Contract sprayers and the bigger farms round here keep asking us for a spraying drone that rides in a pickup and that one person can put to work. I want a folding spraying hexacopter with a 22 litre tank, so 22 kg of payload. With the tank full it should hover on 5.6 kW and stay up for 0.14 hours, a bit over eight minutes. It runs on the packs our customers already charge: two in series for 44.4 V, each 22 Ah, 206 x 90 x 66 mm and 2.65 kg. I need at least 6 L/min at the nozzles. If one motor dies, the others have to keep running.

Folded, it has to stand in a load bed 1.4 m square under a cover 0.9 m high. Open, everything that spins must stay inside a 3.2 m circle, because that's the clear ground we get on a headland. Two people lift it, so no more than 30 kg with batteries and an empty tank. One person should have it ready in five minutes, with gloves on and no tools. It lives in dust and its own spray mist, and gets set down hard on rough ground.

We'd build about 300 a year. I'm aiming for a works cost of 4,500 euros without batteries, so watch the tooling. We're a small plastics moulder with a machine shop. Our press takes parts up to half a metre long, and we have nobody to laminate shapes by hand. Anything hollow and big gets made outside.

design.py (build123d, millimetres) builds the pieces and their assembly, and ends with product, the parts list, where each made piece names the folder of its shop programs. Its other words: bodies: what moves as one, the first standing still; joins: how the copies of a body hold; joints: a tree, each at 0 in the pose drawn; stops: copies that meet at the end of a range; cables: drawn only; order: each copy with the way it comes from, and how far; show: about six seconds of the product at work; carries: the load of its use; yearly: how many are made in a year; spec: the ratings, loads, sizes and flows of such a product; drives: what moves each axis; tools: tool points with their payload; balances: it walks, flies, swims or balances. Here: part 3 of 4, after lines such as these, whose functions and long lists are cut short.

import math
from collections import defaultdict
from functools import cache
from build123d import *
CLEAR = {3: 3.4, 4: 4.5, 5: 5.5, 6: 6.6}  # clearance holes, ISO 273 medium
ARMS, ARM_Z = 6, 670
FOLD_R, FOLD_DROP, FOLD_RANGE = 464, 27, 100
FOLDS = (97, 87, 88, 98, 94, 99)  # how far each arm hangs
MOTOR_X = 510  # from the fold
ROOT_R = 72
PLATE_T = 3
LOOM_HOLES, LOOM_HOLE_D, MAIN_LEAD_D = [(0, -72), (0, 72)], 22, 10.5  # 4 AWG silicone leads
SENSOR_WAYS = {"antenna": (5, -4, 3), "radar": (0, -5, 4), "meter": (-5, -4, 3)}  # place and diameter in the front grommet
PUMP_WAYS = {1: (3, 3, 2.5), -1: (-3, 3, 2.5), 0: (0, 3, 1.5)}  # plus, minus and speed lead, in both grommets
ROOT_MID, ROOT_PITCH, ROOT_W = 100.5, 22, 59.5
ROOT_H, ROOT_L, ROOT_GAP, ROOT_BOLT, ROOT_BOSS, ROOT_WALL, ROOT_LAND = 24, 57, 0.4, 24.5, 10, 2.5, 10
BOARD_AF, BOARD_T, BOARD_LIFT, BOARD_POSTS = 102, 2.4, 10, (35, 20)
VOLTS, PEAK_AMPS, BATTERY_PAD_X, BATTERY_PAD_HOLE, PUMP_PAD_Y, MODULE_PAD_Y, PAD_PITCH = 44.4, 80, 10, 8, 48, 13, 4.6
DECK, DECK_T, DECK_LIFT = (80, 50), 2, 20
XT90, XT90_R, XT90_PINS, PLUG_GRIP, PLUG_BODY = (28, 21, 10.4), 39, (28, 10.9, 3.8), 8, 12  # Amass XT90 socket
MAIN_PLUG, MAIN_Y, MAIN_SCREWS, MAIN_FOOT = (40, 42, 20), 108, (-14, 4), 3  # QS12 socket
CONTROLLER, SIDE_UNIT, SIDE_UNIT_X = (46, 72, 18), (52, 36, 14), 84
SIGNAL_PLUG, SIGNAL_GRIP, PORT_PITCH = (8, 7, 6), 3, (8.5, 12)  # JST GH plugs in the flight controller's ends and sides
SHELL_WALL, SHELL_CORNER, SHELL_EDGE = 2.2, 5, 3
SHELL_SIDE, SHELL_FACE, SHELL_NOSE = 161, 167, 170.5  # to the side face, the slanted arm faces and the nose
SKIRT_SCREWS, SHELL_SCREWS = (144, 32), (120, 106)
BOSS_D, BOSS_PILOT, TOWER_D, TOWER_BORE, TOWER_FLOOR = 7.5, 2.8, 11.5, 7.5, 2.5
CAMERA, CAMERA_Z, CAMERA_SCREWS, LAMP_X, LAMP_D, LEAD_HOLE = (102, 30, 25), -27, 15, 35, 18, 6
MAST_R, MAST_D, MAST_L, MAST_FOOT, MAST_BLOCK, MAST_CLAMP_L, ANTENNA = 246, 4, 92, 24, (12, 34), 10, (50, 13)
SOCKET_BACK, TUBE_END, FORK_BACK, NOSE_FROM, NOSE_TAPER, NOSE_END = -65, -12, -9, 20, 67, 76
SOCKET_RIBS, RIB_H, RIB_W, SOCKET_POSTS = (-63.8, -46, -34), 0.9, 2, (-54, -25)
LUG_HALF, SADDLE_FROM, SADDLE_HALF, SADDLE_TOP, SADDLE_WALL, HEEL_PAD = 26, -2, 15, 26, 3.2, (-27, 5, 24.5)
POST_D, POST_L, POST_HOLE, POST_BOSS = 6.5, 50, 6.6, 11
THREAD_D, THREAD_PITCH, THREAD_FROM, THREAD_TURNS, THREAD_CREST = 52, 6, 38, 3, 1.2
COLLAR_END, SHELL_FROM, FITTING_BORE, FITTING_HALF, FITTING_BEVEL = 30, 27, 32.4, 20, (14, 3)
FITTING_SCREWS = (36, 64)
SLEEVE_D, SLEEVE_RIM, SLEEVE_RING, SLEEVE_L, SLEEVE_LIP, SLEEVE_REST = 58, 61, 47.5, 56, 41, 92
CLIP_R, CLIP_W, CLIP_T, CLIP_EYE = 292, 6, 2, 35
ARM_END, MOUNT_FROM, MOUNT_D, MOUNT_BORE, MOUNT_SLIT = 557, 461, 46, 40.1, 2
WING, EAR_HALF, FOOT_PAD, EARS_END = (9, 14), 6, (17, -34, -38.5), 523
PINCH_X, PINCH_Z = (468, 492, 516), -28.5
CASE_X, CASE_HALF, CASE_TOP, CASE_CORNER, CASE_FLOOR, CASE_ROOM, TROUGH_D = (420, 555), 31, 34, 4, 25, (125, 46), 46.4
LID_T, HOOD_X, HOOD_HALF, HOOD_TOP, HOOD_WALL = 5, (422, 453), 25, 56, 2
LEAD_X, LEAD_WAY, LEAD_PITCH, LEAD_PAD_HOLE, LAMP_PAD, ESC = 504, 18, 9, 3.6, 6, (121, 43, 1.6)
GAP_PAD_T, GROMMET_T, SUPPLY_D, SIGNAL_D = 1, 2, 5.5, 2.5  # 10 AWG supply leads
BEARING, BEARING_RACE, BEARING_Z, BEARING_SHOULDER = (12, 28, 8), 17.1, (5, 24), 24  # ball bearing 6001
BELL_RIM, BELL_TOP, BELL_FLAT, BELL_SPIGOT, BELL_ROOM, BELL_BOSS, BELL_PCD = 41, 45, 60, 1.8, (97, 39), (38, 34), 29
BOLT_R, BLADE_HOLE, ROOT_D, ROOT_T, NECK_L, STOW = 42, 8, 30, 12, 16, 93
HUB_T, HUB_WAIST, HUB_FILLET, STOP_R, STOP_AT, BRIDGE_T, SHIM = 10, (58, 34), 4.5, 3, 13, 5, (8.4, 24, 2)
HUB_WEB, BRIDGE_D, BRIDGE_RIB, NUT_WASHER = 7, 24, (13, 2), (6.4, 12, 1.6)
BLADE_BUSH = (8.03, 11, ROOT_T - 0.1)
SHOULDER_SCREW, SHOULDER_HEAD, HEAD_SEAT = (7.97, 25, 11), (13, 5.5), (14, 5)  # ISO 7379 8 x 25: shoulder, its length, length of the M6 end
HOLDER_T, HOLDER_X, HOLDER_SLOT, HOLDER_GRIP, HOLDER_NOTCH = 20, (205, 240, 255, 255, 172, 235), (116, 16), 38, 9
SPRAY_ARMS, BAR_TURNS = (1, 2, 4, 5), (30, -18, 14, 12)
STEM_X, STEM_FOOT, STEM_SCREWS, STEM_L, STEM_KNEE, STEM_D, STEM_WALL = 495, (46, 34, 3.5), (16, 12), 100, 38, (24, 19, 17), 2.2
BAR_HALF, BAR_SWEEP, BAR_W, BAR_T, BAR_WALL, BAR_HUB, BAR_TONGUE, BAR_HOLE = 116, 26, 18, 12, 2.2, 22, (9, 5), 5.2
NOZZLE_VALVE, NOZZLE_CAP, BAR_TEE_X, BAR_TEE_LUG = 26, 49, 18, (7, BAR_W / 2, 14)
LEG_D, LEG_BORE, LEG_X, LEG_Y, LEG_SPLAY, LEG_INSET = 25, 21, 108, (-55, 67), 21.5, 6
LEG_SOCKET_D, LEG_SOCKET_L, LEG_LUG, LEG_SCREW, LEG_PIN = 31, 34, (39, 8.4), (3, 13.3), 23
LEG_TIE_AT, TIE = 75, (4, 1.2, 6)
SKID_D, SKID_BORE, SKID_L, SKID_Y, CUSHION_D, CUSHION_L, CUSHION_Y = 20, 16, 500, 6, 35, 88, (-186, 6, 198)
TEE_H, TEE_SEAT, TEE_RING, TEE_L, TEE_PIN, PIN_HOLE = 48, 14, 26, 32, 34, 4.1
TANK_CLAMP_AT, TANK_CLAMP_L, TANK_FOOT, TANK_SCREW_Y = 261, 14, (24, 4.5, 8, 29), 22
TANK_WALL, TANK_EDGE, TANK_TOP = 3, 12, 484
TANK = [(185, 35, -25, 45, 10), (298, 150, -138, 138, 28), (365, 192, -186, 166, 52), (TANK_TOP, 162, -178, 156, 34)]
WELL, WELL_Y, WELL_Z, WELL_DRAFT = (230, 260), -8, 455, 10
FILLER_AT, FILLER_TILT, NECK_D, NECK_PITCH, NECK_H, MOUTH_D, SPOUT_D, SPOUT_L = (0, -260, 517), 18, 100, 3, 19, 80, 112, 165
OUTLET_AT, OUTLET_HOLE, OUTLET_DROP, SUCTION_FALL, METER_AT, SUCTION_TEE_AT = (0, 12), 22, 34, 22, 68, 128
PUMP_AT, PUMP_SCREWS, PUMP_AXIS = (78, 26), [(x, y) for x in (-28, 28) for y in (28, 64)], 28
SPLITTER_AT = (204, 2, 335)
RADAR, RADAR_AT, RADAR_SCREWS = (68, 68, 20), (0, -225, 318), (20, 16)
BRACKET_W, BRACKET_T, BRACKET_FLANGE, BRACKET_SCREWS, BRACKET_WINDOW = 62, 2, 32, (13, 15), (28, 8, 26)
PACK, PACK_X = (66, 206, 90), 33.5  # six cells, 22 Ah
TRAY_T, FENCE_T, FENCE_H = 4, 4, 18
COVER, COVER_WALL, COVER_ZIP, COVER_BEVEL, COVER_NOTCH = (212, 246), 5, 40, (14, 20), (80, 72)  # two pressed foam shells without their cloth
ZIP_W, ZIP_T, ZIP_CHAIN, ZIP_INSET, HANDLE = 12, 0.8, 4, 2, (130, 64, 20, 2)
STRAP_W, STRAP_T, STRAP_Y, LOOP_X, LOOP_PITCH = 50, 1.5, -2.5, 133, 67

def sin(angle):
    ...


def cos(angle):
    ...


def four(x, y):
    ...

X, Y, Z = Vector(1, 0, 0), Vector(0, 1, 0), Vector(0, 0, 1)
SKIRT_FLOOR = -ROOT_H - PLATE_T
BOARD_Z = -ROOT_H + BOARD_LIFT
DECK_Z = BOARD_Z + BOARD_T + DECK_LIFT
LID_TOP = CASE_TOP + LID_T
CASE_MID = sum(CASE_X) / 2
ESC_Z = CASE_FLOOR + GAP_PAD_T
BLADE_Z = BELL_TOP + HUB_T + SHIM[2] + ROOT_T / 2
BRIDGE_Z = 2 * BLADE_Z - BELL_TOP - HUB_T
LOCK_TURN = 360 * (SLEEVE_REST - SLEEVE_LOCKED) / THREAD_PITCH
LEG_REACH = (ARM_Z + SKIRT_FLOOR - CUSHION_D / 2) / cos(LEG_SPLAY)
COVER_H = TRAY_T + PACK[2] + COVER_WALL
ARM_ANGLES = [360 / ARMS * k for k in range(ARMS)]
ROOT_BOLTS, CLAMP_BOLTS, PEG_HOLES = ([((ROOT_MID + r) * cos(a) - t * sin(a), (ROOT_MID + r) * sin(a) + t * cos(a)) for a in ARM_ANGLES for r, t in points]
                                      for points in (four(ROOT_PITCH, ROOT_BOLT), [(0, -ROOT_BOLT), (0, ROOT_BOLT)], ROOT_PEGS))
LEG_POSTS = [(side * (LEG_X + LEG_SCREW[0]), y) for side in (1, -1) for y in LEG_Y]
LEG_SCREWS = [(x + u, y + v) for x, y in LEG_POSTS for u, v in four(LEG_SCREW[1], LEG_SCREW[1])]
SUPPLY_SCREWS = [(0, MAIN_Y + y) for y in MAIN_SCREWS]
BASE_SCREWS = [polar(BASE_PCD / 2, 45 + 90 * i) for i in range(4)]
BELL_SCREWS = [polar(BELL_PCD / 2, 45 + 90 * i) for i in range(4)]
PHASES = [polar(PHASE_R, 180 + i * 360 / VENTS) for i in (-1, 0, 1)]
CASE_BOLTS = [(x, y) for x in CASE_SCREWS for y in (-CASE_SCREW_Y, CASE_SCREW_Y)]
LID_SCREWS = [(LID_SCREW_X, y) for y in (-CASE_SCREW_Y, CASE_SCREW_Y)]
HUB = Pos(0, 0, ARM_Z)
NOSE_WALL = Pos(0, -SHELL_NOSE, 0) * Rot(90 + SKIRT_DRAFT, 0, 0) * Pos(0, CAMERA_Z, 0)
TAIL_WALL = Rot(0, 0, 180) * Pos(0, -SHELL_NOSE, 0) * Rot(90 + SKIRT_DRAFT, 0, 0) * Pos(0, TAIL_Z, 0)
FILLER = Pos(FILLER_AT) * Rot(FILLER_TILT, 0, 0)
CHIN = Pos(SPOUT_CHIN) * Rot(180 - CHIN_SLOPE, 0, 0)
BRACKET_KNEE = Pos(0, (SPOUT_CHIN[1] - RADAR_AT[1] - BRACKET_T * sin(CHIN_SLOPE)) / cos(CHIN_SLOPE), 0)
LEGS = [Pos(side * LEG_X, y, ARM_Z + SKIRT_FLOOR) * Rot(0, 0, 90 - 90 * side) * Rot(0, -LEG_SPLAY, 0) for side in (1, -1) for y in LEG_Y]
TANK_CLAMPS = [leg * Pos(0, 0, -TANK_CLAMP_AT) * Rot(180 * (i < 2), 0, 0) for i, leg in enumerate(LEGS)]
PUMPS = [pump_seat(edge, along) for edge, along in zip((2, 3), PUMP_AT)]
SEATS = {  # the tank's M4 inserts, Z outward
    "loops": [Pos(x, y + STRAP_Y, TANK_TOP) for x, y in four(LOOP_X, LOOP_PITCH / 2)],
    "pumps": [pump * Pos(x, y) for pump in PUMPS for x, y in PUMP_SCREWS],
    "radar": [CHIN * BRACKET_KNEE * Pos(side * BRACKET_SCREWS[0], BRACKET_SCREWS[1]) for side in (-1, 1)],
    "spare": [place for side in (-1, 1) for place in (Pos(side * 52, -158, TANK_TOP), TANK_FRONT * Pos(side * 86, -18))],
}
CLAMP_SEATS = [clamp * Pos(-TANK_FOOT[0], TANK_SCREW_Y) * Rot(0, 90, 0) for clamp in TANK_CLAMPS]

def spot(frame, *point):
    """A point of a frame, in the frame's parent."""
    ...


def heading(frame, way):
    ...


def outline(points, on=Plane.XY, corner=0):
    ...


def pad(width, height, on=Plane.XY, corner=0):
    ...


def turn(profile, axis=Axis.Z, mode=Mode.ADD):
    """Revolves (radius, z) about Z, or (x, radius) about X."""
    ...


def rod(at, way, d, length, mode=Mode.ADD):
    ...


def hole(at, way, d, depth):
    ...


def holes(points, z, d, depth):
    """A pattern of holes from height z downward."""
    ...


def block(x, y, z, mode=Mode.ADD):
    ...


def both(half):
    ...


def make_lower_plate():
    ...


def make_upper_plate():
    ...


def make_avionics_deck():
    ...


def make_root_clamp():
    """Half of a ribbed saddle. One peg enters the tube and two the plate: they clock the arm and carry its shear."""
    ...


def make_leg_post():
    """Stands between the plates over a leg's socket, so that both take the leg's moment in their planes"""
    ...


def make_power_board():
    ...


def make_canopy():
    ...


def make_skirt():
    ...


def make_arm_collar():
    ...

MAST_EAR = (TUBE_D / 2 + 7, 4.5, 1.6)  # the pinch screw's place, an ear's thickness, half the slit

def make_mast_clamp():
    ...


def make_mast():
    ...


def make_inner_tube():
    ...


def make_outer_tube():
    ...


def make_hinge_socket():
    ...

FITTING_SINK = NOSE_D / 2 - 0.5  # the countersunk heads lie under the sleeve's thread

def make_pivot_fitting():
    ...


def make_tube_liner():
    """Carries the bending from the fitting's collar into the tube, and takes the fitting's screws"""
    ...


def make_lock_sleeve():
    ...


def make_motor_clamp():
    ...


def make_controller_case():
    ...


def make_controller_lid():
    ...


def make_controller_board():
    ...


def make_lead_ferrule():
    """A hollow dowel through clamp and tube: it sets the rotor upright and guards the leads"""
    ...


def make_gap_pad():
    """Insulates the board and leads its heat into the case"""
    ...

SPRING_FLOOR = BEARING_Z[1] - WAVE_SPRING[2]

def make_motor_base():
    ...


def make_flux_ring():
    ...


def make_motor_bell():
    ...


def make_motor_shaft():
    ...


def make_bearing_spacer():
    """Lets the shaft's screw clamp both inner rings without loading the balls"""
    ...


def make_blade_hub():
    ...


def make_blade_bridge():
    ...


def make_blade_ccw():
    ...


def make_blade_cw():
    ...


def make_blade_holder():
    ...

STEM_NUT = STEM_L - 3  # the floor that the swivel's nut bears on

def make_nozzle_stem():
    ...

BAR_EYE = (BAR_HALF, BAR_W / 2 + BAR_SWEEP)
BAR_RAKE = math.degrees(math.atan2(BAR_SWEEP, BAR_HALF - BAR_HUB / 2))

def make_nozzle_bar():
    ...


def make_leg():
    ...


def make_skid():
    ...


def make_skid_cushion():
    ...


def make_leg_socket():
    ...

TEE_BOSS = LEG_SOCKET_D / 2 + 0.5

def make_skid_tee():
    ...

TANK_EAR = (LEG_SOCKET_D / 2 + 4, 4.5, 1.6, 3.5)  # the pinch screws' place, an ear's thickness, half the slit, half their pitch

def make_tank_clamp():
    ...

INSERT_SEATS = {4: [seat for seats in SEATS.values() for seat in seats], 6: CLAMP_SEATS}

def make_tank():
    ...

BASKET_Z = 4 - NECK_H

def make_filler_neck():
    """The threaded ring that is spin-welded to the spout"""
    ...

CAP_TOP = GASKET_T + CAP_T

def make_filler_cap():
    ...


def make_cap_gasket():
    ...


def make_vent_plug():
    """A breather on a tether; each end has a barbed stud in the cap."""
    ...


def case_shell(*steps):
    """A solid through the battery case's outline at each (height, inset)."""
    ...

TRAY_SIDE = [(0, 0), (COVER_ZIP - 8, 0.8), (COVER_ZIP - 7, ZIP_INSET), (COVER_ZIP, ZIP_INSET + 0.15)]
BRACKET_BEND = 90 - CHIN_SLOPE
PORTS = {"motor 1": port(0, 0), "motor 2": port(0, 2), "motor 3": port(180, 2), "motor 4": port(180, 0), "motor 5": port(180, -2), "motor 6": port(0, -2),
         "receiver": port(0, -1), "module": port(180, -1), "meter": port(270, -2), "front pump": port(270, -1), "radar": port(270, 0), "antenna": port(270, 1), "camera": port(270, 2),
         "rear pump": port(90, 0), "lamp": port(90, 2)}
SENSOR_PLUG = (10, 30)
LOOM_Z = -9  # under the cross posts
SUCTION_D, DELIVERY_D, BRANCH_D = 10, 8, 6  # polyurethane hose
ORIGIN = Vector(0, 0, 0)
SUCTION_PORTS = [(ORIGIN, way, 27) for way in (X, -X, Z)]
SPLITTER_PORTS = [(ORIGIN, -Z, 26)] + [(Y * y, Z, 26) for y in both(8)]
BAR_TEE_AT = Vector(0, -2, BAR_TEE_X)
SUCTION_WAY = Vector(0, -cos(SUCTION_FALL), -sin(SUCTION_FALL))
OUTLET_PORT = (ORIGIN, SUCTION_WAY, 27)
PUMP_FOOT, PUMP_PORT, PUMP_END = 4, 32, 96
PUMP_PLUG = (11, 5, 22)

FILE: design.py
def make_pump():
    with BuildPart() as pump:
        extrude(pad(68, 50, Plane((0, 46, 0)), 5), PUMP_FOOT)
        extrude(pad(50, 48, Plane((0, 20, PUMP_AXIS), X, -Y), 8), 42)
        extrude(pad(34, 30, Plane((0, -22, PUMP_AXIS), X, -Y), 5), 8)
        rod((0, 20, PUMP_AXIS), Y, 44, PUMP_END - 20)
        rod((0, PUMP_END - 14, PUMP_AXIS), Y, 47, 14)
        block(both(14), (24, 68), (1, PUMP_AXIS))
        rod((-PUMP_PORT, 0, PUMP_AXIS), X, 18, 2 * PUMP_PORT)
        holes(PUMP_SCREWS, PUMP_FOOT, CLEAR[4], PUMP_FOOT)
        hole((-PUMP_PORT, 0, PUMP_AXIS), X, DELIVERY_D - 2, 2 * PUMP_PORT)
    return pump.part


def make_pump_nut(hose):
    with BuildPart() as nut:
        turn([(hose / 2, 0), (12, 0), (12, 7), (8, 8), (7.5, 14), (hose / 2, 14)])
    return nut.part


def make_radar():
    width, height, depth = RADAR
    with BuildPart() as radar:
        with BuildSketch() as face:
            Rectangle(width, height)
            chamfer(face.vertices(), 5)
        extrude(amount=depth)
        chamfer(radar.edges().group_by(Axis.Z)[-1], 2)
        rod((0, -height / 2, depth / 2), -Y, 14, 10)
        rod((0, -height / 2, depth / 2), -Y, 10, 18)
        holes(four(*RADAR_SCREWS), 8, 3, 8)
    return radar.part


NOZZLE_INLET, HOSE_SEAT, FORK_HALF, FORK_W, FORK_FLOORS = 27, 12, 6, 14, (-11, 7.3)  # the inlet is a 6 mm push fitting
NOZZLE_BYPASS = Vector(4.2, 4.4, 0)  # the passage runs past the swivel's screw
NOZZLE_TILT = [round(2 * math.degrees(math.atan(2 * floor / FORK_W)) - math.copysign(90, floor) + BAR_RAKE, 1) for floor in FORK_FLOORS]  # until a floor meets the tongue


def make_nozzle_body():
    with BuildPart() as body:
        extrude(pad(2 * FORK_HALF, FORK_W, corner=2), 15, both=True)
        rod(Z * 12, Z, 15, NOZZLE_CAP - 18)
        rod(Z * -12, -Z, BRANCH_D + 5.5, NOZZLE_INLET - 12)
        hole(Z * -NOZZLE_INLET, Z, BRANCH_D, HOSE_SEAT)
        hole(Z * -NOZZLE_INLET, Z, BRANCH_D + 2, 3)
        block(both(BAR_TONGUE[1] / 2), both(FORK_W), FORK_FLOORS, Mode.SUBTRACT)
        hole(X * -FORK_HALF, X, CLEAR[4], 2 * FORK_HALF)
        for way, length in ((-Z, NOZZLE_INLET), (Z, NOZZLE_CAP)):
            hole(way * 12, way, BRANCH_D - 2, length)
            hole(way * 13, NOZZLE_BYPASS, 2, NOZZLE_BYPASS.length)
        hole(NOZZLE_BYPASS - Z * 14, Z, 2, 28)
    return body.part


def make_nozzle_valve():
    """The anti-drip diaphragm with its wing nut, on a banjo round the body."""
    with BuildPart() as valve:
        rod(Z * -8, Z, 21, 16)
        turn([(0, 0), (0, 8), (14, 10), (14, 13), (26, 13), (27, 8), (38, 7.5), (38, 0)], Axis.X)
        for angle in (0, 60, 120):
            with Locations(Rot(angle + 30, 0, 0) * Pos(20, 0, 0)):
                Box(11, 31, 3)
        hole(Z * -10, Z, 15, 20)
    return valve.part


def make_nozzle_cap():
    with BuildPart() as cap:
        turn([(3, -6), (13.5, -6), (14, 4), (11, 6), (10.5, 13), (3, 13)])
        with Locations((0, 0, 2)):
            Box(3, 34, 14)
        hole(Z * -6, Z, 6, 19)
    return cap.part


def make_nozzle_tip():
    with BuildPart() as tip:
        turn([(1, 13), (6, 13), (5.5, 17), (3, 19), (0.6, 19)])
    return tip.part


LOOP_BAR, LOOP_FOOT = (4, 8), 2  # wire, height of its middle


def make_strap_loop():
    wire, height = LOOP_BAR
    with BuildPart() as loop:
        rod((0, -STRAP_W / 2 - wire, height), Y, wire, STRAP_W + 2 * wire)
        for side in (-1, 1):
            rod((0, side * (STRAP_W / 2 + wire / 2 + 0.5), 0), Z, wire - 0.5, height)
            extrude(pad(11, 15, Plane((0, side * (LOOP_PITCH / 2 - 2), 0)), 3), LOOP_FOOT)
        holes([(0, y) for y in both(LOOP_PITCH / 2)], LOOP_FOOT, CLEAR[4], LOOP_FOOT)
    return loop.part


def make_battery_strap():
    wire, height = LOOP_BAR
    shoulder, top = COVER[0] / 2 - 5 - COVER_BEVEL[0], WELL_Z + COVER_H - TANK_TOP
    with BuildPart() as strap:
        with BuildSketch(Plane.XZ) as run:
            for lift, mode in ((STRAP_T, Mode.ADD), (0, Mode.SUBTRACT)):
                half = [(LOOP_X + wire / 2 + lift * 1.25 - 0.6, height - (not lift) * 0.01), (shoulder + lift / 2, top + lift)]
                with BuildSketch(mode=Mode.PRIVATE) as span:
                    Polygon(*half, *[(-x, z) for x, z in half[::-1]], align=None)
                    fillet(span.vertices().group_by(Axis.Y)[-1], 10 + lift)
                add(span.sketch, mode=mode)
            with Locations(*[(x, height) for x in both(LOOP_X)]):
                Circle(wire / 2 + STRAP_T)
                Circle(wire / 2, mode=Mode.SUBTRACT)
        extrude(amount=STRAP_W / 2, both=True)
    return strap.part


def make_case_zip():
    """Two piped tapes and their chain, from one side of the leads' notch round to the other."""
    with BuildPart() as fastener:
        for z, width, proud in ((0, ZIP_W, ZIP_T), (0, ZIP_CHAIN, 2 * ZIP_T), *((side * (ZIP_W / 2 - 1), 2, 3 * ZIP_T) for side in (-1, 1))):
            add(case_shell(*((COVER_ZIP + z + h, ZIP_INSET - proud) for h in both(width / 2))))
        add(case_shell((0, ZIP_INSET), (COVER_H, ZIP_INSET)), mode=Mode.SUBTRACT)
        block(both(COVER_NOTCH[0] / 2 + 4), (0, COVER[1]), (0, COVER_H), Mode.SUBTRACT)
        back = COVER[1] / 2 - ZIP_INSET + ZIP_T
        with Locations((-COVER_NOTCH[0] / 2 - 14, back, COVER_ZIP)):
            Box(12, 5, 8, align=(Align.CENTER, Align.MIN, Align.CENTER))
            with Locations((-14, 4, 0)):
                Box(26, 2, 7, align=(Align.CENTER, Align.MIN, Align.CENTER))
    return fastener.part


def make_case_handle():
    """A loop of webbing on the tray's right side; its ends run down the wall and are sewn through it."""
    span, top, width, thickness = HANDLE
    with BuildPart() as handle:
        with BuildSketch(Plane.YZ.offset(COVER[0] / 2 - ZIP_INSET)):
            RectangleRounded(span, 2 * top, width + 5)
            RectangleRounded(span - 2 * width, 2 * top - 1.4 * width, 8, mode=Mode.SUBTRACT)
            Rectangle(2 * span, 2 * top, align=(Align.CENTER, Align.MAX), mode=Mode.SUBTRACT)
        extrude(amount=width)
        inner = [(COVER[0] / 2 - inset, z) for z, inset in TRAY_SIDE[:2]] + [(COVER[0] / 2 + 2, COVER_ZIP - 5), (COVER[0] / 2 + 4, top)]
        extrude(outline([(x + thickness, z) for x, z in inner] + inner[::-1], Plane.XZ), span, both=True, mode=Mode.INTERSECT)
    return handle.part


# Where every copy sits, what holds it, and the order of work
# Screws without a lock nut go in with thread locker, and each controller's lid is bedded in silicone sealant; neither is drawn

places, bodies, joins, joints, stops, drives, cables = defaultdict(list), defaultdict(list, frame=[]), [], [], [], [], []
FLIP, TO_X, TO_Y = Rot(180, 0, 0), Rot(0, 90, 0), Rot(-90, 0, 0)


def listed(vector):
    return [round(v, 4) for v in vector]


def copy_of(name, place, body="frame"):
    places[name].append(place)
    bodies[body].append(f"{name}-{len(places[name])}")
    return bodies[body][-1]


def put(steps, name, where, body="frame", way=Z, travel=30, **words):
    """Adds copies, each coming from its own way; those that come the same way share a step."""
    ways, names = defaultdict(list), []
    for place in where if isinstance(where, list) else [where]:
        names.append(copy_of(name, place, body))
        ways[tuple(listed(heading(place, way)))].append(names[-1])
    steps += [{"put": copies, "from": list(towards), "travel": travel, **words} for towards, copies in ways.items()]
    return names if isinstance(where, list) else names[0]


def put_unit(steps, parts, body="frame", way=Z, travel=30):
    """Adds the parts of one bought unit in one step; a part is (name, place) or (name, place, body)."""
    names = [copy_of(*(*part, body)[:3]) for part in parts]
    steps.append({"put": names, "from": listed(heading(parts[0][1], way)), "travel": travel})
    return names


def put_group(steps, name, group, way, travel):
    steps += [{"group": name, "steps": group}, {"put": [f"@{name}"], "from": listed(way), "travel": travel}]


def join(how, first, *others):
    joins.extend([other, first, how] for other in others)


def at(frame, points, z, turned=Rot(0, 0, 0)):
    return [frame * Pos(x, y, z) * turned for x, y in points]


def joint(name, kind, on, moves, frame, axis, **words):
    joints.append({"name": name, "type": kind, "on": on, "moves": moves, "at": listed(spot(frame)), "axis": listed(heading(frame, axis)), **words})


def collars(frame, ports, name):
    return [(name, frame * Location(Plane(Vector(start) + way * length, z_dir=way))) for start, way, length in ports]


ROOTS = [HUB * Rot(0, 0, angle) for angle in ARM_ANGLES]
HINGES = [root * Pos(FOLD_R, 0, 0) for root in ROOTS]
OUTERS = [hinge * Pos(0, 0, -FOLD_DROP) * Rot(0, fold, 0) * Pos(0, 0, FOLD_DROP) for hinge, fold in zip(HINGES, FOLDS)]
BARS = {k: OUTERS[k] * Pos(STEM_X, 0, FOOT_PAD[2] - STEM_L) * Rot(0, 0, angle) * Location(Plane(ORIGIN, Y, -X)) for k, angle in zip(SPRAY_ARMS, BAR_TURNS)}
OUTLET = Pos(*OUTLET_AT, TANK[0][0] - OUTLET_DROP)
METER, SUCTION_TEE = (OUTLET * Location(Plane(SUCTION_WAY * along, X, -SUCTION_WAY)) for along in (METER_AT, SUCTION_TEE_AT))
SPLITTERS = {side: Pos(side * SPLITTER_AT[0], *SPLITTER_AT[1:]) for side in (1, -1)}
RADAR_SEAT = Pos(RADAR_AT) * Rot(90, 0, 0)
MAIN_SOCKET, CONTROLLER_SEAT = HUB * Pos(0, MAIN_Y, SKIRT_FLOOR - MAIN_FOOT) * Rot(0, 0, 90) * FLIP, HUB * Pos(0, 0, DECK_Z + DECK_T)
MOTOR_SOCKETS = [root * Pos(XT90_R, 0, BOARD_Z + BOARD_T) for root in ROOTS]
LOOMS = [HUB * Pos(x, y, SKIRT_FLOOR) * Rot(0, 0, 180 * (y > 0)) for x, y in LOOM_HOLES]
SENSOR_PLUGS = {name: Location(Plane((90, y, 596), z_dir=(-1, 0.25, 0.2))) for name, y in (("radar", -108), ("meter", -94))}
PUMP_PLUGS = [Location(Plane((192, y, 520), Y, (-0.45, -y / 500, 1))) for y in (-146, 128)]
ANTENNA_SEAT = ROOTS[0] * Pos(MAST_R, 0, MAST_FOOT + MAST_L)
HOLDER_OFF = 160
CLIP_X = SLEEVE_REST + SLEEVE_L + 0.1
inner_tubes, sockets = {}, {}


def cross_posts(steps, frames):
    put(steps, "Binding post", [frame * Pos(0, LUG_HALF, 0) * TO_Y for frame in frames], travel=60)
    return put(steps, "Post screw", [frame * Pos(0, -LUG_HALF, 0) * TO_Y * FLIP for frame in frames])


def inner_arm(k):
    steps, hinge = [], HINGES[k]
    inner_tubes[k] = put(steps, "Inner tube", hinge)
    if k in SPRAY_ARMS:
        join("clamp", inner_tubes[k], put(steps, "Tube clip", ROOTS[k] * Pos(CLIP_R, 0, 0), way=X, travel=180))
    if k == 0:
        mast = ROOTS[k] * Pos(MAST_R, 0, 0)
        clamp = put(steps, "Mast clamp", mast, way=X, travel=230)
        put(steps, "Ear screw", mast * Pos(0, -MAST_EAR[0], sum(MAST_EAR[1:])))
        join("clamp", inner_tubes[k], clamp)
        stalk = put(steps, "Mast", mast * Pos(0, 0, MAST_FOOT))
        join("glue", stalk, clamp, put(steps, "Antenna", ANTENNA_SEAT))
    put(steps, "Arm collar", ROOTS[k] * Pos((SHELL_FACE if k % 3 else SHELL_SIDE) + 0.1, 0, 0), way=-X, travel=110)
    sockets[k] = put(steps, "Hinge socket", hinge, way=X, travel=70)
    join("glue", inner_tubes[k], sockets[k])
    cross_posts(steps, [hinge * Pos(x, 0, 0) for x in SOCKET_POSTS])
    return steps


def motor(k, phase_sockets):
    """The motor on the controller's lid. Its three pins plug into the board as the lid comes down."""
    steps, bell_steps, lid_steps, frame, arm, rotor = [], [], [], OUTERS[k] * Pos(MOTOR_X, 0, LID_TOP), f"arm {k + 1}", f"rotor {k + 1}"
    bell = put(bell_steps, "Motor bell", frame, rotor)
    shaft = put(bell_steps, "Motor shaft", frame, rotor, travel=50)
    ring = put(bell_steps, "Flux ring", frame, rotor, -Z)
    magnets = put(bell_steps, "Magnet set", frame, rotor, -Z)
    join("press", bell, shaft)
    join("glue", ring, bell, magnets)
    base = put(steps, "Motor base", frame, arm)
    for z, way in zip(BEARING_Z, (-Z, Z)):
        outer, inner = put_unit(steps, [("Bearing outer ring", frame * Pos(0, 0, z)), ("Bearing inner ring", frame * Pos(0, 0, z), rotor)], arm, way)
        join("press", shaft, inner)
        if way == -Z:
            join("press", base, outer)
            put(steps, "Bearing spacer", frame, rotor)
            put(steps, "Wave spring", frame * Pos(0, 0, SPRING_FLOOR), arm)
    core, _, *pins = put_unit(steps, [("Stator core", frame), ("Stator winding", frame), *[("Phase pin", place) for place in at(frame, PHASES, 0)]], arm)
    join("glue", base, core)
    for socket, contact in zip(phase_sockets, pins):
        join("press", socket, contact)
    put_group(steps, f"bell {k + 1}", bell_steps, heading(frame, Z), 45)
    put(steps, "Shaft washer", frame * Pos(0, 0, BEARING_Z[0]) * FLIP, rotor)
    put(steps, "Shaft screw", frame * Pos(0, 0, BEARING_Z[0] - 1.2) * FLIP, rotor)
    lid = put(lid_steps, "Controller lid", OUTERS[k], arm)
    join("press", lid, *put(lid_steps, "Phase bush", at(frame, PHASES, 0), arm))
    put_group(steps, f"lid {k + 1}", lid_steps, heading(frame, -Z), 40)
    put(steps, "Motor screw", at(frame, BASE_SCREWS, -LID_T, FLIP), arm)
    blades = {f"blade {k + 1}{letter}": way * STOW for letter, way in (("a", -1), ("b", 1))}
    joint(rotor, "hinge", arm, rotor, frame, Z, after={f"fold {k + 1}": FOLDS[k], **blades})
    # 79 N of hover thrust takes 3.1 N m at 2,500 rpm; 80 A gives 7.6 N m, and 190 N at 3,900 rpm.
    drives.append({"joint": rotor, "by": [core, magnets], "rated": 3.4, "peak": 7.6, "speed": 23400})
    return steps


def outer_arm(k):
    steps, frame, arm = [], OUTERS[k], f"arm {k + 1}"
    pipe = put(steps, "Outer tube", frame, arm)
    clip = put(steps, "Tube clip", frame * Pos(CLIP_X, 0, 0), arm, -X, 150)
    sleeve = put(steps, "Lock sleeve", frame * Pos(SLEEVE_REST, 0, 0) * Rot(LOCK_TURN, 0, 0), f"sleeve {k + 1}", -X, 130)
    liner = put(steps, "Tube liner", frame, arm, -X, 60)
    fitting = put(steps, "Pivot fitting", frame, arm, -X, 70)
    put(steps, "Fitting screw", at(frame, [(x, 0) for x in FITTING_SCREWS], -FITTING_SINK, FLIP), arm)
    clamp = put(steps, "Motor clamp", frame, arm, X, 110)
    join("glue", clamp, put(steps, "Lead ferrule", frame * Pos(LEAD_X, 0, 0), arm))
    put(steps, "Pinch screw", [frame * Pos(x, EAR_HALF, PINCH_Z) * TO_Y for x in PINCH_X], arm)
    case = put(steps, "Controller case", frame, arm)
    join("press", case, put(steps, "Lead grommet", frame * Pos(LEAD_X, 0, TROUGH_D / 2 + GROMMET_T), arm))
    sheet, controller = put(steps, "Gap pad", frame * Pos(CASE_MID, 0, CASE_FLOOR), arm), []
    board = put(controller, "Controller board", frame * Pos(CASE_MID, 0, ESC_Z), arm)
    phase_sockets = put(controller, "Phase socket", at(frame * Pos(MOTOR_X, 0, 0), PHASES, ESC_Z + ESC[2]), arm)
    join("glue", sheet, case, board)
    join("solder", board, *phase_sockets)
    put_group(steps, f"controller {k + 1}", controller, heading(frame, Z), 30)
    put_group(steps, f"motor {k + 1}", motor(k, phase_sockets), heading(frame, Z), 40)
    put(steps, "Case screw", at(frame, CASE_BOLTS, WING[0], FLIP), arm, travel=35)
    put(steps, "Lid screw", at(frame, LID_SCREWS, LID_TOP), arm)
    join("glue", pipe, put(steps, "Arm lamp", frame * Pos(ARM_END, 0, 0) * TO_X, arm))
    join("clamp", pipe, clip, clamp)
    join("glue", liner, pipe, fitting)
    washers = put(steps, "Pivot washer", [frame * Pos(0, 0, -FOLD_DROP) * Rot(90 * side, 0, 0) * Pos(0, 0, FITTING_HALF - 0.3) for side in (1, -1)], arm)
    fold, lock = f"fold {k + 1}", f"lock {k + 1}"
    joint(fold, "hinge", "frame", arm, HINGES[k] * Pos(0, 0, -FOLD_DROP), -Y, range=[FOLDS[k] - FOLD_RANGE, FOLDS[k]], holds_by=[washers[0], sockets[k]])
    # The sleeve slides freely for the first half of this travel and screws home over the second
    joint(lock, "screw", arm, f"sleeve {k + 1}", frame * Pos(SLEEVE_REST, 0, 0), -X, pitch=THREAD_PITCH, range=[0, LOCK_TURN], after={fold: FOLDS[k]})
    stops.extend([{"joint": fold, "at": FOLDS[k], "between": [pipe, sockets[k]]}, {"joint": fold, "at": FOLDS[k] - FOLD_RANGE, "between": [fitting, sockets[k]]},
                  {"joint": lock, "at": 0, "between": [sleeve, clip]}, {"joint": lock, "at": LOCK_TURN, "between": [sleeve, sockets[k]]}])
    return steps


def propeller(steps, k):
    frame, rotor = OUTERS[k] * Pos(MOTOR_X, 0, LID_TOP) * Rot(0, 0, 90), f"rotor {k + 1}"
    bolts = [(x, 0) for x in (BOLT_R, -BOLT_R)]
    group = []
    hub = put(group, "Blade hub", frame * Pos(0, 0, BELL_TOP), rotor)
    # The bolts are set in the hub with retaining compound, so that one spanner sets the nuts.
    join("glue", hub, *put(group, "Blade bolt", at(frame, bolts, BELL_TOP + HEAD_SEAT[1], FLIP), rotor, travel=45))
    put_group(steps, f"blade hub {k + 1}", group, heading(frame, Z), 30)
    put(steps, "Hub screw", at(frame, BELL_SCREWS, BELL_TOP + HUB_WEB), rotor)
    washers = put(steps, "Blade washer", at(frame, bolts, BELL_TOP + HUB_T), rotor)
    for letter, (x, _), washer, side in zip("ab", bolts, washers, (1, -1)):
        name, pivot = f"blade {k + 1}{letter}", frame * Pos(x, 0, BLADE_Z) * Rot(0, 0, 90 + side * (STOW - 90))
        bushed = []
        blade = put(bushed, "Blade CW" if k % 2 else "Blade CCW", pivot, name)
        join("press", blade, put(bushed, "Blade bush", pivot * Pos(0, 0, -BLADE_BUSH[2] / 2), name))
        put_group(steps, name, bushed, heading(frame, Z), 40)
        joint(name, "hinge", rotor, name, pivot, Z, range=sorted([0, -2 * side * STOW]), after={f"fold {k + 1}": FOLDS[k]}, holds_by=[washer, blade])
        stops.extend({"joint": name, "at": angle, "between": [blade, hub]} for angle in (0, -2 * side * STOW))
    put(steps, "Blade washer", at(frame, bolts, BLADE_Z + ROOT_T / 2), rotor)
    put(steps, "Blade bridge", frame * Pos(0, 0, BRIDGE_Z), rotor)
    put(steps, "Blade nut washer", at(frame, bolts, BRIDGE_Z + BRIDGE_T), rotor)
    put(steps, "Blade nut", at(frame, bolts, BRIDGE_Z + BRIDGE_T + NUT_WASHER[2]), rotor)
    holder, seat = f"holder {k + 1}", OUTERS[k] * Location(Plane.YZ.offset(HOLDER_X[k]))
    put(steps, "Blade holder", seat, holder, X, 150)
    joint(holder, "slide", f"arm {k + 1}", holder, seat, Vector(1, -0.2, 0).normalized(), range=[0, HOLDER_OFF], loose=True)


def nozzle_frame(k, side):
    return BARS[k] * Location(Plane((side * BAR_EYE[0], BAR_EYE[1], 0), Z, Y))


def nozzle_name(k, side):
    return f"nozzle {k + 1}{'ab'[side < 0]}"


def spray_bar(steps, k):
    group, stem, frame, arm, body = [], OUTERS[k] * Pos(STEM_X, 0, FOOT_PAD[2]) * FLIP, BARS[k], f"arm {k + 1}", f"bar {k + 1}"
    post = put(group, "Nozzle stem", stem, arm)
    put(group, "Swivel nut", stem * Pos(0, 0, STEM_NUT) * FLIP, arm, travel=110)
    put_group(steps, f"stem {k + 1}", group, heading(stem, Z), 30)
    put(steps, "Button screw M3", at(stem, four(*STEM_SCREWS), STEM_FOOT[2]), arm, travel=110)
    bar = put(steps, "Nozzle bar", frame, body, Y)
    put(steps, "Swivel screw", frame * Pos(0, BAR_W, 0) * TO_Y, arm, travel=40)
    put(steps, "Bar tee", frame * Pos(BAR_TEE_AT), body)
    put(steps, "Tee screw", frame * Pos(*BAR_TEE_LUG[:2], BAR_T / 2 + BAR_TEE_LUG[2]), body)
    for side in (1, -1):
        nozzle, inboard = nozzle_frame(k, side), side == (1 if k % 3 == 1 else -1)
        valve = 90 - 90 * side if inboard else -90 * side  # neighbours' valves point away from each other
        cap, name = nozzle * Pos(0, 0, NOZZLE_CAP), nozzle_name(k, side)
        fork, *_ = put_unit(steps, [("Nozzle body", nozzle), ("Nozzle valve", nozzle * Pos(0, 0, NOZZLE_VALVE) * Rot(0, 0, valve)), ("Nozzle cap", cap * Rot(0, 0, 90)), ("Nozzle tip", cap),
                                    *collars(nozzle, [(ORIGIN, -Z, NOZZLE_INLET)], "Nozzle collar")], name, Vector(0, side * cos(BAR_RAKE), sin(BAR_RAKE)))
        put(steps, "Nozzle screw", nozzle * Pos(FORK_HALF, 0, 0) * TO_X, name)
        put(steps, "Lock nut M4", nozzle * Pos(-FORK_HALF, 0, 0) * TO_X * FLIP, name)
        joint(name, "hinge", body, name, nozzle, X * side, range=NOZZLE_TILT, after={f"fold {k + 1}": FOLDS[k]}, holds_by=[fork, bar])
        stops.extend({"joint": name, "at": angle, "between": [fork, bar]} for angle in NOZZLE_TILT)
    # The swivel has no stop, but its hose lets it turn only about 45 degrees either way
    joint(body, "hinge", arm, body, frame, Y, after={f"fold {k + 1}": FOLDS[k]}, holds_by=[post, bar])


def pin(steps, name, frame, half):
    """A cross bolt along X with its nut."""
    put(steps, name, frame * Pos(half, 0, 0) * TO_X, travel=45)
    put(steps, "Lock nut M4", frame * Pos(-half, 0, 0) * TO_X * FLIP, travel=12)


def skirt_with_camera():
    steps, face = [], NOSE_WALL * Pos(0, 0, CAMERA[2] - 1.5)
    shell = put(steps, "Skirt", HUB)
    put_unit(steps, [("Camera housing", HUB * NOSE_WALL), ("Camera window", HUB * NOSE_WALL), ("Camera lens", HUB * face), *[("Camera lamp", HUB * face * Pos(x, 0)) for x in both(LAMP_X)]])
    put(steps, "Button screw M3", at(HUB * NOSE_WALL, [(x, 0) for x in both(CAMERA_SCREWS)], -SHELL_WALL, FLIP))
    join("glue", shell, put(steps, "Status lamp", HUB * TAIL_WALL))
    return steps


def hub(steps):
    lower = put(steps, "Lower plate", HUB * Pos(0, 0, SKIRT_FLOOR))
    join("press", lower, *(put(steps, name, place, way=-Z) for name, place in zip(("Supply grommet", "Loom grommet", "Pump grommet"), (HUB * Pos(0, 0, SKIRT_FLOOR), *LOOMS))))
    main = put(steps, "Battery socket", MAIN_SOCKET)
    put(steps, "Socket screw", at(HUB, SUPPLY_SCREWS, SKIRT_FLOOR - MAIN_FOOT - MAIN_PLUG[2], FLIP), travel=40)
    put(steps, "Lock nut M3", at(HUB, SUPPLY_SCREWS, -ROOT_H))
    put(steps, "Board post", at(HUB, four(*BOARD_POSTS), -ROOT_H))
    put(steps, "Post foot screw", at(HUB, four(*BOARD_POSTS), SKIRT_FLOOR, FLIP))
    join("solder", put(steps, "Power board", HUB * Pos(0, 0, BOARD_Z)), *put(steps, "Motor socket", MOTOR_SOCKETS))
    put(steps, "Deck post", at(HUB, four(*BOARD_POSTS), BOARD_Z + BOARD_T))
    for k, root in enumerate(ROOTS):  # its two middle bolts hold each arm until the upper plate is on
        saddle, bolts = root * Pos(ROOT_MID, 0, 0), CLAMP_BOLTS[2 * k:2 * k + 2]
        put(steps, "Root clamp", saddle * FLIP, way=-Z, travel=60)
        put_group(steps, f"inner arm {k + 1}", inner_arm(k), Z, 60)
        put(steps, "Root clamp", saddle)
        put(steps, "Root bolt", at(HUB, bolts, ROOT_H), travel=70)
        put(steps, "Lock nut M4", at(HUB, bolts, SKIRT_FLOOR, FLIP), travel=45)
    put(steps, "Leg post", at(HUB, LEG_POSTS, -ROOT_H), travel=60)
    upper = put(steps, "Upper plate", HUB * Pos(0, 0, ROOT_H))
    put(steps, "Root bolt", at(HUB, ROOT_BOLTS, ROOT_H + PLATE_T), travel=70)
    put(steps, "Lock nut M4", at(HUB, ROOT_BOLTS, SKIRT_FLOOR, FLIP), travel=45)
    put_group(steps, "skirt", skirt_with_camera(), -Z, 80)
    put(steps, "Plate screw", at(HUB, four(*SKIRT_SCREWS), SKIRT_FLOOR - SHELL_WALL, FLIP))
    put(steps, "Lock nut M3", at(HUB, four(*SKIRT_SCREWS), -ROOT_H), travel=70)
    put(steps, "Leg socket", LEGS, way=-Z)
    put(steps, "Leg socket screw", at(HUB, LEG_SCREWS, ROOT_H + PLATE_T), travel=70)
    for name, x in zip(("Power module", "Receiver"), both(SIDE_UNIT_X)):
        join("glue", upper, put(steps, name, HUB * Pos(x, 0, ROOT_H + PLATE_T)))
    return main


def close_hub(steps):
    """Each arm's motor plug is drawn through its inner tube, under the cross posts, while the hub is still open."""
    duck = BOARD_Z + BOARD_T + XT90[2] + POST_HOLE / 2
    for k in BUILT:
        plug = copy_of("Motor plug", MOTOR_SOCKETS[k])
        steps.append({"put": [plug], "path": [listed(heading(ROOTS[k], move)) for move in (X * (PLUG_GRIP + 2), -Z * duck, X * (FOLD_R + NOSE_END))]})
        join("press", f"Motor socket-{k + 1}", plug)
        join("press", sockets[k], put(steps, "Fold grommet", HINGES[k], way=X, travel=100))
    deck = put(steps, "Avionics deck", HUB * Pos(0, 0, DECK_Z))
    put(steps, "Button screw M3", at(HUB, four(*BOARD_POSTS), DECK_Z + DECK_T))
    controller = put(steps, "Flight controller", CONTROLLER_SEAT)
    join("glue", deck, controller)
    join("press", controller, *put(steps, "Signal plug", [CONTROLLER_SEAT * place for place in PORTS.values()], way=X, travel=6))
    put(steps, "Canopy", HUB, travel=70)
    for place in at(HUB, four(*SHELL_SCREWS), -TOWER_FLOOR, FLIP):
        steps.append({"put": [copy_of("Shell screw", place)], "path": [[0, 0, -65], [0, math.copysign(500, spot(place).Y), 0]]})


def landing_gear(steps):
    legs = put(steps, "Leg", [leg * Pos(0, 0, -LEG_INSET) for leg in LEGS], way=-Z, travel=50)
    for frame in LEGS:
        pin(steps, "Leg bolt", frame * Pos(0, 0, -LEG_PIN), LEG_SOCKET_D / 2)
    for leg, frame in zip(legs, LEGS):
        tie = copy_of("Cable tie", frame * Pos(0, 0, -LEG_TIE_AT))
        steps.append({"put": [tie], "in_place": "tied"})
        join("tie", leg, tie)
    for leg, frame in zip(legs, TANK_CLAMPS):
        join("clamp", leg, put(steps, "Tank clamp", frame, way=Z * -math.copysign(1, heading(frame, Z).Z), travel=420))
        put(steps, "Ear screw", [frame * Pos(TANK_EAR[0], sum(TANK_EAR[1:3]), z) * TO_Y for z in both(TANK_EAR[3])])
    for side, pair in ((1, LEGS[:2]), (-1, LEGS[2:])):
        group, tees = [], [leg * Pos(0, 0, -LEG_REACH) for leg in pair]
        middle = Pos(spot(tees[0]).X, SKID_Y, spot(tees[0]).Z) * Rot(0, -side * LEG_SPLAY, 0)
        skid = put(group, "Skid", middle)
        cushions = [put(group, "Skid cushion", middle * Pos(0, CUSHION_Y[1] - SKID_Y, 0), way=Y, travel=320)]
        for tee, way in zip(tees, (-side, side)):
            put(group, "Skid tee", tee, way=Y * way, travel=230)
            pin(group, "Leg bolt", tee, TEE_BOSS)
        for y, way in ((CUSHION_Y[0], -1), (CUSHION_Y[2], 1)):
            cushions.append(put(group, "Skid cushion", middle * Pos(0, y - SKID_Y, 0), way=Y * way, travel=120))
            cushions.append(put(group, "Skid plug", middle * Pos(0, way * SKID_L / 2, 0) * Rot(-90 * way, 0, 0)))
        join("press", skid, *cushions)
        put_group(steps, f"skid {side}", group, heading(tees[0], -Z), 50)
        for tee in tees:
            pin(steps, "Leg bolt", tee * Pos(0, 0, TEE_PIN), TEE_BOSS)

def dressed_tank():
    steps = []
    # The tank's resin is poured into the mould and melts round the inserts. It doesn't bond to brass: flange and hexagon hold each one.
    put_unit(steps, [(f"Insert M{d}", seat) for d, seats in INSERT_SEATS.items() for seat in seats])
    tank = copy_of("Tank", Pos())
    steps.append({"put": [tank], "in_place": "poured"})
    neck = put(steps, "Filler neck", FILLER)
    join("weld", tank, neck)
    join("rests", neck, put(steps, "Filler basket", FILLER * Pos(0, 0, BASKET_Z), travel=90))
    seal = put(steps, "Outlet seal", OUTLET, way=-Z)
    outlet, _ = put_unit(steps, [("Tank outlet", OUTLET), *collars(OUTLET, [OUTLET_PORT], "Outlet collar")], way=-Z, travel=80)
    meter = put(steps, "Flow meter", METER, way=-Z)
    tee = put_unit(steps, [("Suction tee", SUCTION_TEE), *collars(SUCTION_TEE, SUCTION_PORTS, "Tee collar")], way=-Z)[0]
    join("snap", seal, tank, outlet)
    join("press", meter, outlet, tee)  # the push-fit collets grip its stubs
    for pump in PUMPS:
        put_unit(steps, [("Pump", pump), *[(name, pump * Pos(side * PUMP_PORT, 0, PUMP_AXIS) * Rot(0, 90 * side, 0)) for name, side in (("Suction nut", 1), ("Delivery nut", -1))]])
    put(steps, "Pump screw", [seat * Pos(0, 0, PUMP_FOOT) for seat in SEATS["pumps"]])
    radar = []
    put(radar, "Radar bracket", CHIN * BRACKET_KNEE * Pos(0, 0, BRACKET_T) * Rot(-BRACKET_BEND, 0, 0))
    put(radar, "Radar", RADAR_SEAT)
    put(radar, "Button screw M3", at(RADAR_SEAT, four(*RADAR_SCREWS), -BRACKET_T, FLIP))
    put_group(steps, "radar", radar, -Y, 80)
    put(steps, "Tank screw", [seat * Pos(0, 0, BRACKET_T) for seat in SEATS["radar"]], travel=13)
    put(steps, "Strap loop", [Pos(x, STRAP_Y, TANK_TOP) for x in both(LOOP_X)])
    put(steps, "Tank screw", [seat * Pos(0, 0, LOOP_FOOT) for seat in SEATS["loops"]])
    lid = []
    cap = put(lid, "Filler cap", FILLER, "cap")
    join("press", cap, put(lid, "Cap gasket", FILLER, "cap", -Z))
    join("snap", cap, put(lid, "Vent plug", FILLER * Pos(0, 0, CAP_TOP), "cap"))
    put_group(steps, "cap", lid, heading(FILLER, Z), 30)
    joint("cap", "screw", "frame", "cap", FILLER, Z, pitch=NECK_PITCH, range=[0, 360 * 5], comes_out=True)
    return steps


def battery(steps):
    """The case goes in and out from behind, over the rim of the tank's well, with everything else in place."""
    case, well = [], Pos(0, WELL_Y, WELL_Z)
    tray = put(case, "Battery tray", well)
    join("rests", tray, *put(case, "Battery pack", at(well, [(x, 0) for x in both(PACK_X)], TRAY_T)))
    cover, fastener = put(case, "Battery cover", well, travel=70), copy_of("Case zip", well)
    case.append({"put": [fastener], "in_place": "threaded"})
    join("sew", fastener, tray, cover)
    join("sew", tray, put(case, "Case handle", well, way=X))
    join("rests", "Tank-1", tray)
    steps += [{"group": "battery", "steps": case}, {"put": ["@battery"], "path": [[0, 0, TANK_TOP - WELL_Z + 2], [0, 700, 0]]},
              {"put": [copy_of("Battery strap", Pos(0, STRAP_Y, TANK_TOP))], "in_place": "threaded"}]


def aircraft():
    steps = []
    main = hub(steps)
    landing_gear(steps)
    steps += [{"group": "tank", "steps": dressed_tank()}, {"put": ["@tank"], "path": [[0, 0, -120], [0, -450, 0]]}]
    put(steps, "Tank bolt", [seat * Pos(0, 0, TANK_FOOT[1]) for seat in CLAMP_SEATS], travel=22)
    for frame in SPLITTERS.values():  # each Y hangs between the legs on its three hoses
        put_unit(steps, [("Splitter", frame), *collars(frame, SPLITTER_PORTS, "Splitter collar")], way=X * math.copysign(1, spot(frame).X))
    put(steps, "Pump connector", PUMP_PLUGS, way=-Y)
    put(steps, "Sensor connector", list(SENSOR_PLUGS.values()), way=-Z, travel=5)
    for k in BUILT:
        group = outer_arm(k)
        propeller(group, k)
        if k in SPRAY_ARMS:
            spray_bar(group, k)
        put_group(steps, f"outer arm {k + 1}", group, heading(ROOTS[k], X), 330)
        cross_posts(steps, [HINGES[k] * Pos(0, 0, -FOLD_DROP)])
    close_hub(steps)
    battery(steps)
    plug = copy_of("Battery plug", MAIN_SOCKET)
    steps.append({"put": [plug], "path": [[0, 10, 0], [0, 0, -20], [0, 200, 0]]})
    join("press", main, plug)
    return steps


BUILT = range(ARMS)
order = aircraft()


def via(point, way, frame=Pos(), body="frame"):
    return [body, [round(v, 2) for v in spot(frame, *point)], listed(heading(frame, Vector(way).normalized()))]


def lead(d, finish, *points):
    cables.append({"d": d, "finish": finish, "through": list(points)})


RED, YELLOW, BLACK, HOSE = "#d8201c plastic", "#f0b400 plastic", "black rubber", "clear"
BOARD_TOP = BOARD_Z + BOARD_T


def at_port(name, way=-X):
    return via((SIGNAL_PLUG[0] - SIGNAL_GRIP, 0, 0), way, CONTROLLER_SEAT * PORTS[name])


def wire_arm(k):
    root, hinge, outer, arm = ROOTS[k], HINGES[k], OUTERS[k], f"arm {k + 1}"

    def run(y):
        return [via((SOCKET_BACK - 15, y, LOOM_Z), X, hinge), via((-2, y, LOOM_Z), X, hinge), via((4, y, LOOM_Z), X, outer, arm), via((LEAD_X - 70, y, LOOM_Z), X, outer, arm),
                via((LEAD_X - 26, y, -3), (1, 0, 0.25), outer, arm), via((LEAD_X, y, CASE_FLOOR - 5), Z, outer, arm), via((LEAD_X, y, ESC_Z), Z, outer, arm)]

    for y in both(LEAD_PITCH / 2):
        lead(SUPPLY_D, BLACK, via((XT90[0] / 2 + PLUG_BODY, y, XT90[2] / 2), X, MOTOR_SOCKETS[k]), via((ROOT_R + 30, y, LOOM_Z), X, root), *run(y))
    lead(SIGNAL_D, BLACK, at_port(f"motor {k + 1}", X), via((ROOT_R + 4, 0, 8), X, root), *run(0))
    lead(1.5, BLACK, *(via((LEAD_X + LAMP_PAD, 0, z), -Z, outer, arm) for z in (ESC_Z, CASE_FLOOR - 7)), via((LEAD_X + 20, 0, 6), X, outer, arm), via((ARM_END - 10, 0, 6), X, outer, arm))


def pipe_arm(k):
    """From a Y beside the tank, up a leg and along the arm to both nozzles. The hose slides in its clips, and the loop under the hub gives the 70 mm that raising the arm takes."""
    side, fore = math.copysign(1, cos(ARM_ANGLES[k])), math.copysign(1, sin(ARM_ANGLES[k]))
    arm, bar, tee = f"arm {k + 1}", f"bar {k + 1}", BARS[k] * Pos(BAR_TEE_AT)
    lead(DELIVERY_D, HOSE, via((0, fore * 8, 15), Z, SPLITTERS[side]), via((0, fore * 8, 30), Z, SPLITTERS[side]), via((side * 186, fore * 20, 470), (-side * 0.3, fore * 0.1, 1)),
         via((side * 163, fore * 30, 575), (-side * 0.1, fore * 0.3, 1)), via((side * 160, fore * 90, 612), (-side * 0.1, fore, -0.2)),
         via((side * 140, fore * 160, 535), (-side * 0.5, fore, 0)), via((CLIP_R - 42, 0, -CLIP_EYE - 25), (0.6, 0, 1), ROOTS[k]), via((CLIP_R + CLIP_W / 2, 0, -CLIP_EYE), X, ROOTS[k]), via((-75, 0, -54), (1, 0, -0.5), HINGES[k]),
         via((SLEEVE_REST, 0, -48), (1, 0, 0.2), OUTERS[k], arm), via((CLIP_X + CLIP_W / 2, 0, -CLIP_EYE), X, OUTERS[k], arm),
         via((HOLDER_X[k], -30, -14), X, OUTERS[k], arm), via((STEM_X - 120, -10, -40), (1, 0, -0.1), OUTERS[k], arm),
         via((STEM_X - 36, 0, -66), (1, 0, -1), OUTERS[k], arm), via((0, -20, 0), Y, tee, bar))
    for way in (1, -1):
        lead(BRANCH_D, HOSE, via((way * 20, 0, 0), X * way, tee, bar), via((way * 80, -24, 8), (way, -0.15, -0.2), BARS[k], bar),
             *(via((0, 0, z - NOZZLE_INLET), Z, nozzle_frame(k, way), nozzle_name(k, way)) for z in (-3, HOSE_SEAT)))


def pipe_tank():
    nut = PUMP_PORT + 14
    front, rear = PUMPS
    lead(SUCTION_D, HOSE, via((29.5, 0, 0), X, SUCTION_TEE), via((185, -105, 150), Z), via((nut, 0, PUMP_AXIS), -X, front))
    lead(SUCTION_D, HOSE, via((-29.5, 0, 0), -X, SUCTION_TEE), via((-150, -10, 115), (0, 1, 0.3)), via((nut, 0, PUMP_AXIS), -X, rear))
    for pump, side in ((front, -1), (rear, 1)):
        lead(DELIVERY_D, HOSE, via((-nut, 0, PUMP_AXIS), -X, pump), via((0, 0, -30), Z, SPLITTERS[side]), via((0, 0, -15), Z, SPLITTERS[side]))


def wire_hub():
    back, cells = WELL_Y + PACK[1] / 2, WELL_Z + 64
    lead(MAIN_LEAD_D, BLACK, via((-PACK_X, back, cells - 14), Y), via((0, back + 36, cells - 14), X), via((PACK_X, back, cells - 14), -Y))
    for x, finish in zip(both(BATTERY_PAD_X), (BLACK, RED)):
        lead(MAIN_LEAD_D, finish, via((1.4 * x, back, cells), Y), via((x, back + 90, cells + 60), Z), via((MAIN_PLUG[0] / 2 + PLUG_BODY, x, MAIN_PLUG[2] / 2), -X, MAIN_SOCKET))
        lead(MAIN_LEAD_D, finish, via((-MAIN_PLUG[0] / 2, x, MAIN_PLUG[2] / 2), -X, MAIN_SOCKET), via((x, 32, -62), -Y, HUB), *(via((x, 0, z), Z, HUB) for z in (SKIRT_FLOOR - 3, BOARD_Z)))
    top, wall = ROOT_H + PLATE_T + SIDE_UNIT[2] / 2, SIDE_UNIT_X - SIDE_UNIT[0] / 2
    lead(4, RED, via((0, MODULE_PAD_Y, BOARD_TOP), Z, HUB), via((-24, 11, 4), -X, HUB), via((-48, 12, 17), Z, HUB), via((-wall, 12, top), -X, HUB))
    for side, name in ((1, "receiver"), (-1, "module")):
        lead(3, BLACK, via((side * wall, -10, top), X * -side, HUB), at_port(name))
    lead(3, BLACK, via((0, 0, 0), -Z, HUB * NOSE_WALL), via((0, -132, -10), (0, 1, 0.6), HUB), via((6, -76, 19), (0.2, 1, 0), HUB), at_port("camera"))
    lead(3, BLACK, via((0, 0, 0), -Z, HUB * TAIL_WALL), via((0, 130, -4), (0, -1, 0.4), HUB), via((6, 76, 19), (0.2, -1, 0), HUB), at_port("lamp"))

    def into_hub(name, loom, x, y, _):
        return [via((x, y, 0), Z, loom), via((x, y + 2, 21), (0, 0.2, 1), loom), at_port(name)]

    lead(3, BLACK, via((0, -ANTENNA[0] / 2, 4), -Y, ANTENNA_SEAT), via((MAST_R + 2, -48, 85), -Z, HUB), via((MAST_R - 22, -30, 14), (-1, 0.1, -0.5), HUB), via((185, -30, -8), (-0.7, 0, -1), HUB),
         via((140, -8, -50), (-1, 0, 0), HUB), via((40, -45, -54), (-1, -0.8, 0), HUB), *into_hub("antenna", LOOMS[0], *SENSOR_WAYS["antenna"]))
    gland = via((0, -RADAR[1] / 2 - 18, RADAR[2] / 2), -Y, RADAR_SEAT)
    lead(4, BLACK, gland, via((28, -235, 242), (1, 0, 0.2)), via((130, -225, 325), (0.5, 0.15, 1)), via((180, -175, 470), (0, 0.5, 1)), via((0, 0, 0), Z, SENSOR_PLUGS["radar"]))
    lead(3, BLACK, via((0, 21, 2), Y, METER), via((70, -75, 165), (1, -0.2, 0.5)), via((190, -150, 340), (0.2, -0.2, 1)), via((186, -150, 480), (-0.2, 0.3, 1)), via((0, 0, 0), Z, SENSOR_PLUGS["meter"]))
    for name, plug in SENSOR_PLUGS.items():
        lead(SENSOR_WAYS[name][2], BLACK, via((0, 0, SENSOR_PLUG[1]), Z, plug), *into_hub(name, LOOMS[0], *SENSOR_WAYS[name]))
    for pole, finish in ((1, RED), (-1, BLACK), (0, YELLOW)):
        gap, y, d = PUMP_WAYS[pole]
        lead(d, finish, via((8 + gap, PUMP_END, PUMP_AXIS), Y, PUMPS[0]), via((60, -205 - gap, 345 + gap), (1, 0, 0.1)), via((168, -200 + gap, 385), (0.6, 0.3, 1)), via((gap, 0, 0), Z, PUMP_PLUGS[0]))
        lead(d, finish, via((-gap, PUMP_END, PUMP_AXIS), Y, PUMPS[1]), via((60, 190 - gap, 345 - gap), (1, 0, 0.1)), via((172, 180 - gap, 385), (0.6, -0.3, 1)), via((-gap, 0, 0), Z, PUMP_PLUGS[1]))
        for name, plug, loom, fore in zip(("front pump", "rear pump"), PUMP_PLUGS, LOOMS, (-1, 1)):
            lane = -fore * gap
            end = ([via((lane, y, 0), Z, loom), via((lane, y + 11, 24), Y, loom), via((pole * PAD_PITCH / 2, fore * PUMP_PAD_Y, BOARD_TOP), -Z, HUB)] if pole
                   else into_hub(name, loom, *PUMP_WAYS[pole]))
            lead(d, finish, via((lane, 0, PUMP_PLUG[2]), Z, plug), via((120, fore * 126 + lane, 584), (-1, -fore * 0.3, 0.4)), via((28, fore * 88 + lane, 598), (-1, -fore * 0.4, 0.4)), *end)


# Supply and stopping. Two six-cell packs in series give 44.4 V; the anti-spark plug is the isolator, and the radio disarms the motors.
#   44.4 V, 130 A in hover, 230 A in a hard climb, 485 A for seconds: packs (550 A) - 4 AWG pair - QS12 plug (250 A, 500 A peak) - power board.
#   No fuse is common to the motors, as it would stop all six.
#   Each motor, 21 A in hover: power board - 100 A fuse - XT90 - 10 AWG pair through both tubes - controller, which limits to 80 A - three 4 mm pins;
#   throttle lead from the flight controller.
#   Each arm lamp: from its controller's resettable fuse. Each pump, 1.5 A, with its own driver: pair from the power board's 5 A fuse, speed lead from the flight controller.
#   5 V, 3 A: power board - power module - flight controller, which feeds and reads receiver, antenna, camera and lamps, status lamp, radar and flow meter.
#   Plus lies toward +X on the power board's wire pads; in each arm it is the lead toward -Y, from the XT90's square side to the controller.
# Signal, lamp and module leads have two or more cores, and are each drawn as one
wire_hub()
pipe_tank()
for number in BUILT:
    wire_arm(number)
    if number in SPRAY_ARMS:
        pipe_arm(number)


def placed(name, piece):
    return [place * piece for place in places[name]]


SCREWS = {
    "Root bolt": ("ISO4762", 4, 60),
    "Plate screw": ("ISO7380", 3, 12),
    "Post foot screw": ("ISO7380", 3, 6),
    "Button screw M3": ("ISO7380", 3, 8),
    "Socket screw": ("ISO4762", 3, 35),
    "Leg socket screw": ("ISO4762", 4, 65),
    "Shell screw": ("TAPPING", 3.5, 16),
    "Ear screw": ("ISO4762", 3, 12),
    "Post screw": ("ISO7380", 5, 12),
    "Fitting screw": ("ISO10642", 4, 10),
    "Pinch screw": ("ISO4762", 3, 12),
    "Case screw": ("ISO4762", 3, 30),
    "Lid screw": ("ISO4762", 3, 12),
    "Motor screw": ("ISO10642", 4, 12),
    "Shaft screw": ("ISO7380", 5, 10),
    "Hub screw": ("ISO4762", 4, 16),
    "Swivel screw": ("ISO7380", 5, 30),
    "Tee screw": ("TAPPING", 2.9, 22),
    "Nozzle screw": ("ISO7380", 4, 20),
    "Leg bolt": ("ISO7380", 4, 40),
    "Pump screw": ("ISO7380", 4, 12),
    "Tank screw": ("ISO7380", 4, 10),
    "Tank bolt": ("ISO7380", 6, 16),
}

if __name__ == "__main__":
    assembly = Compound(children=[
        *placed("Lower plate", make_lower_plate()),  # Lower plate
        *placed("Upper plate", make_upper_plate()),  # Upper plate
        *placed("Avionics deck", make_avionics_deck()),  # Avionics deck
        *placed("Root clamp", make_root_clamp()),  # Root clamp
        *placed("Leg post", make_leg_post()),  # Leg post
        *placed("Power board", make_power_board()),  # Power board
        *placed("Canopy", make_canopy()),  # Canopy
        *placed("Skirt", make_skirt()),  # Skirt
        *placed("Arm collar", make_arm_collar()),  # Arm collar
        *placed("Mast clamp", make_mast_clamp()),  # Mast clamp
        *placed("Mast", make_mast()),  # Mast
        *placed("Inner tube", make_inner_tube()),  # Inner tube
        *placed("Outer tube", make_outer_tube()),  # Outer tube
        *placed("Hinge socket", make_hinge_socket()),  # Hinge socket
        *placed("Pivot fitting", make_pivot_fitting()),  # Pivot fitting
        *placed("Tube liner", make_tube_liner()),  # Tube liner
        *placed("Lock sleeve", make_lock_sleeve()),  # Lock sleeve
        *placed("Motor clamp", make_motor_clamp()),  # Motor clamp
        *placed("Lead ferrule", make_lead_ferrule()),  # Lead ferrule
        *placed("Controller case", make_controller_case()),  # Controller case
        *placed("Controller lid", make_controller_lid()),  # Controller lid
        *placed("Gap pad", make_gap_pad()),  # Gap pad
        *placed("Controller board", make_controller_board()),  # Controller board
        *placed("Motor base", make_motor_base()),  # Motor base
        *placed("Bearing spacer", make_bearing_spacer()),  # Bearing spacer
        *placed("Flux ring", make_flux_ring()),  # Flux ring
        *placed("Motor bell", make_motor_bell()),  # Motor bell
        *placed("Motor shaft", make_motor_shaft()),  # Motor shaft
        *placed("Blade hub", make_blade_hub()),  # Blade hub
        *placed("Blade bridge", make_blade_bridge()),  # Blade bridge
        *placed("Blade CCW", make_blade_ccw()),  # Blade CCW
        *placed("Blade CW", make_blade_cw()),  # Blade CW
        *placed("Blade holder", make_blade_holder()),  # Blade holder
        *placed("Nozzle stem", make_nozzle_stem()),  # Nozzle stem
        *placed("Nozzle bar", make_nozzle_bar()),  # Nozzle bar
        *placed("Leg", make_leg()),  # Leg
        *placed("Skid", make_skid()),  # Skid
        *placed("Skid cushion", make_skid_cushion()),  # Skid cushion
        *placed("Leg socket", make_leg_socket()),  # Leg socket
        *placed("Skid tee", make_skid_tee()),  # Skid tee
        *placed("Tank clamp", make_tank_clamp()),  # Tank clamp
        *placed("Tank", make_tank()),  # Tank
        *placed("Filler neck", make_filler_neck()),  # Filler neck
        *placed("Filler cap", make_filler_cap()),  # Filler cap
        *placed("Cap gasket", make_cap_gasket()),  # Cap gasket
        *placed("Vent plug", make_vent_plug()),  # Vent plug
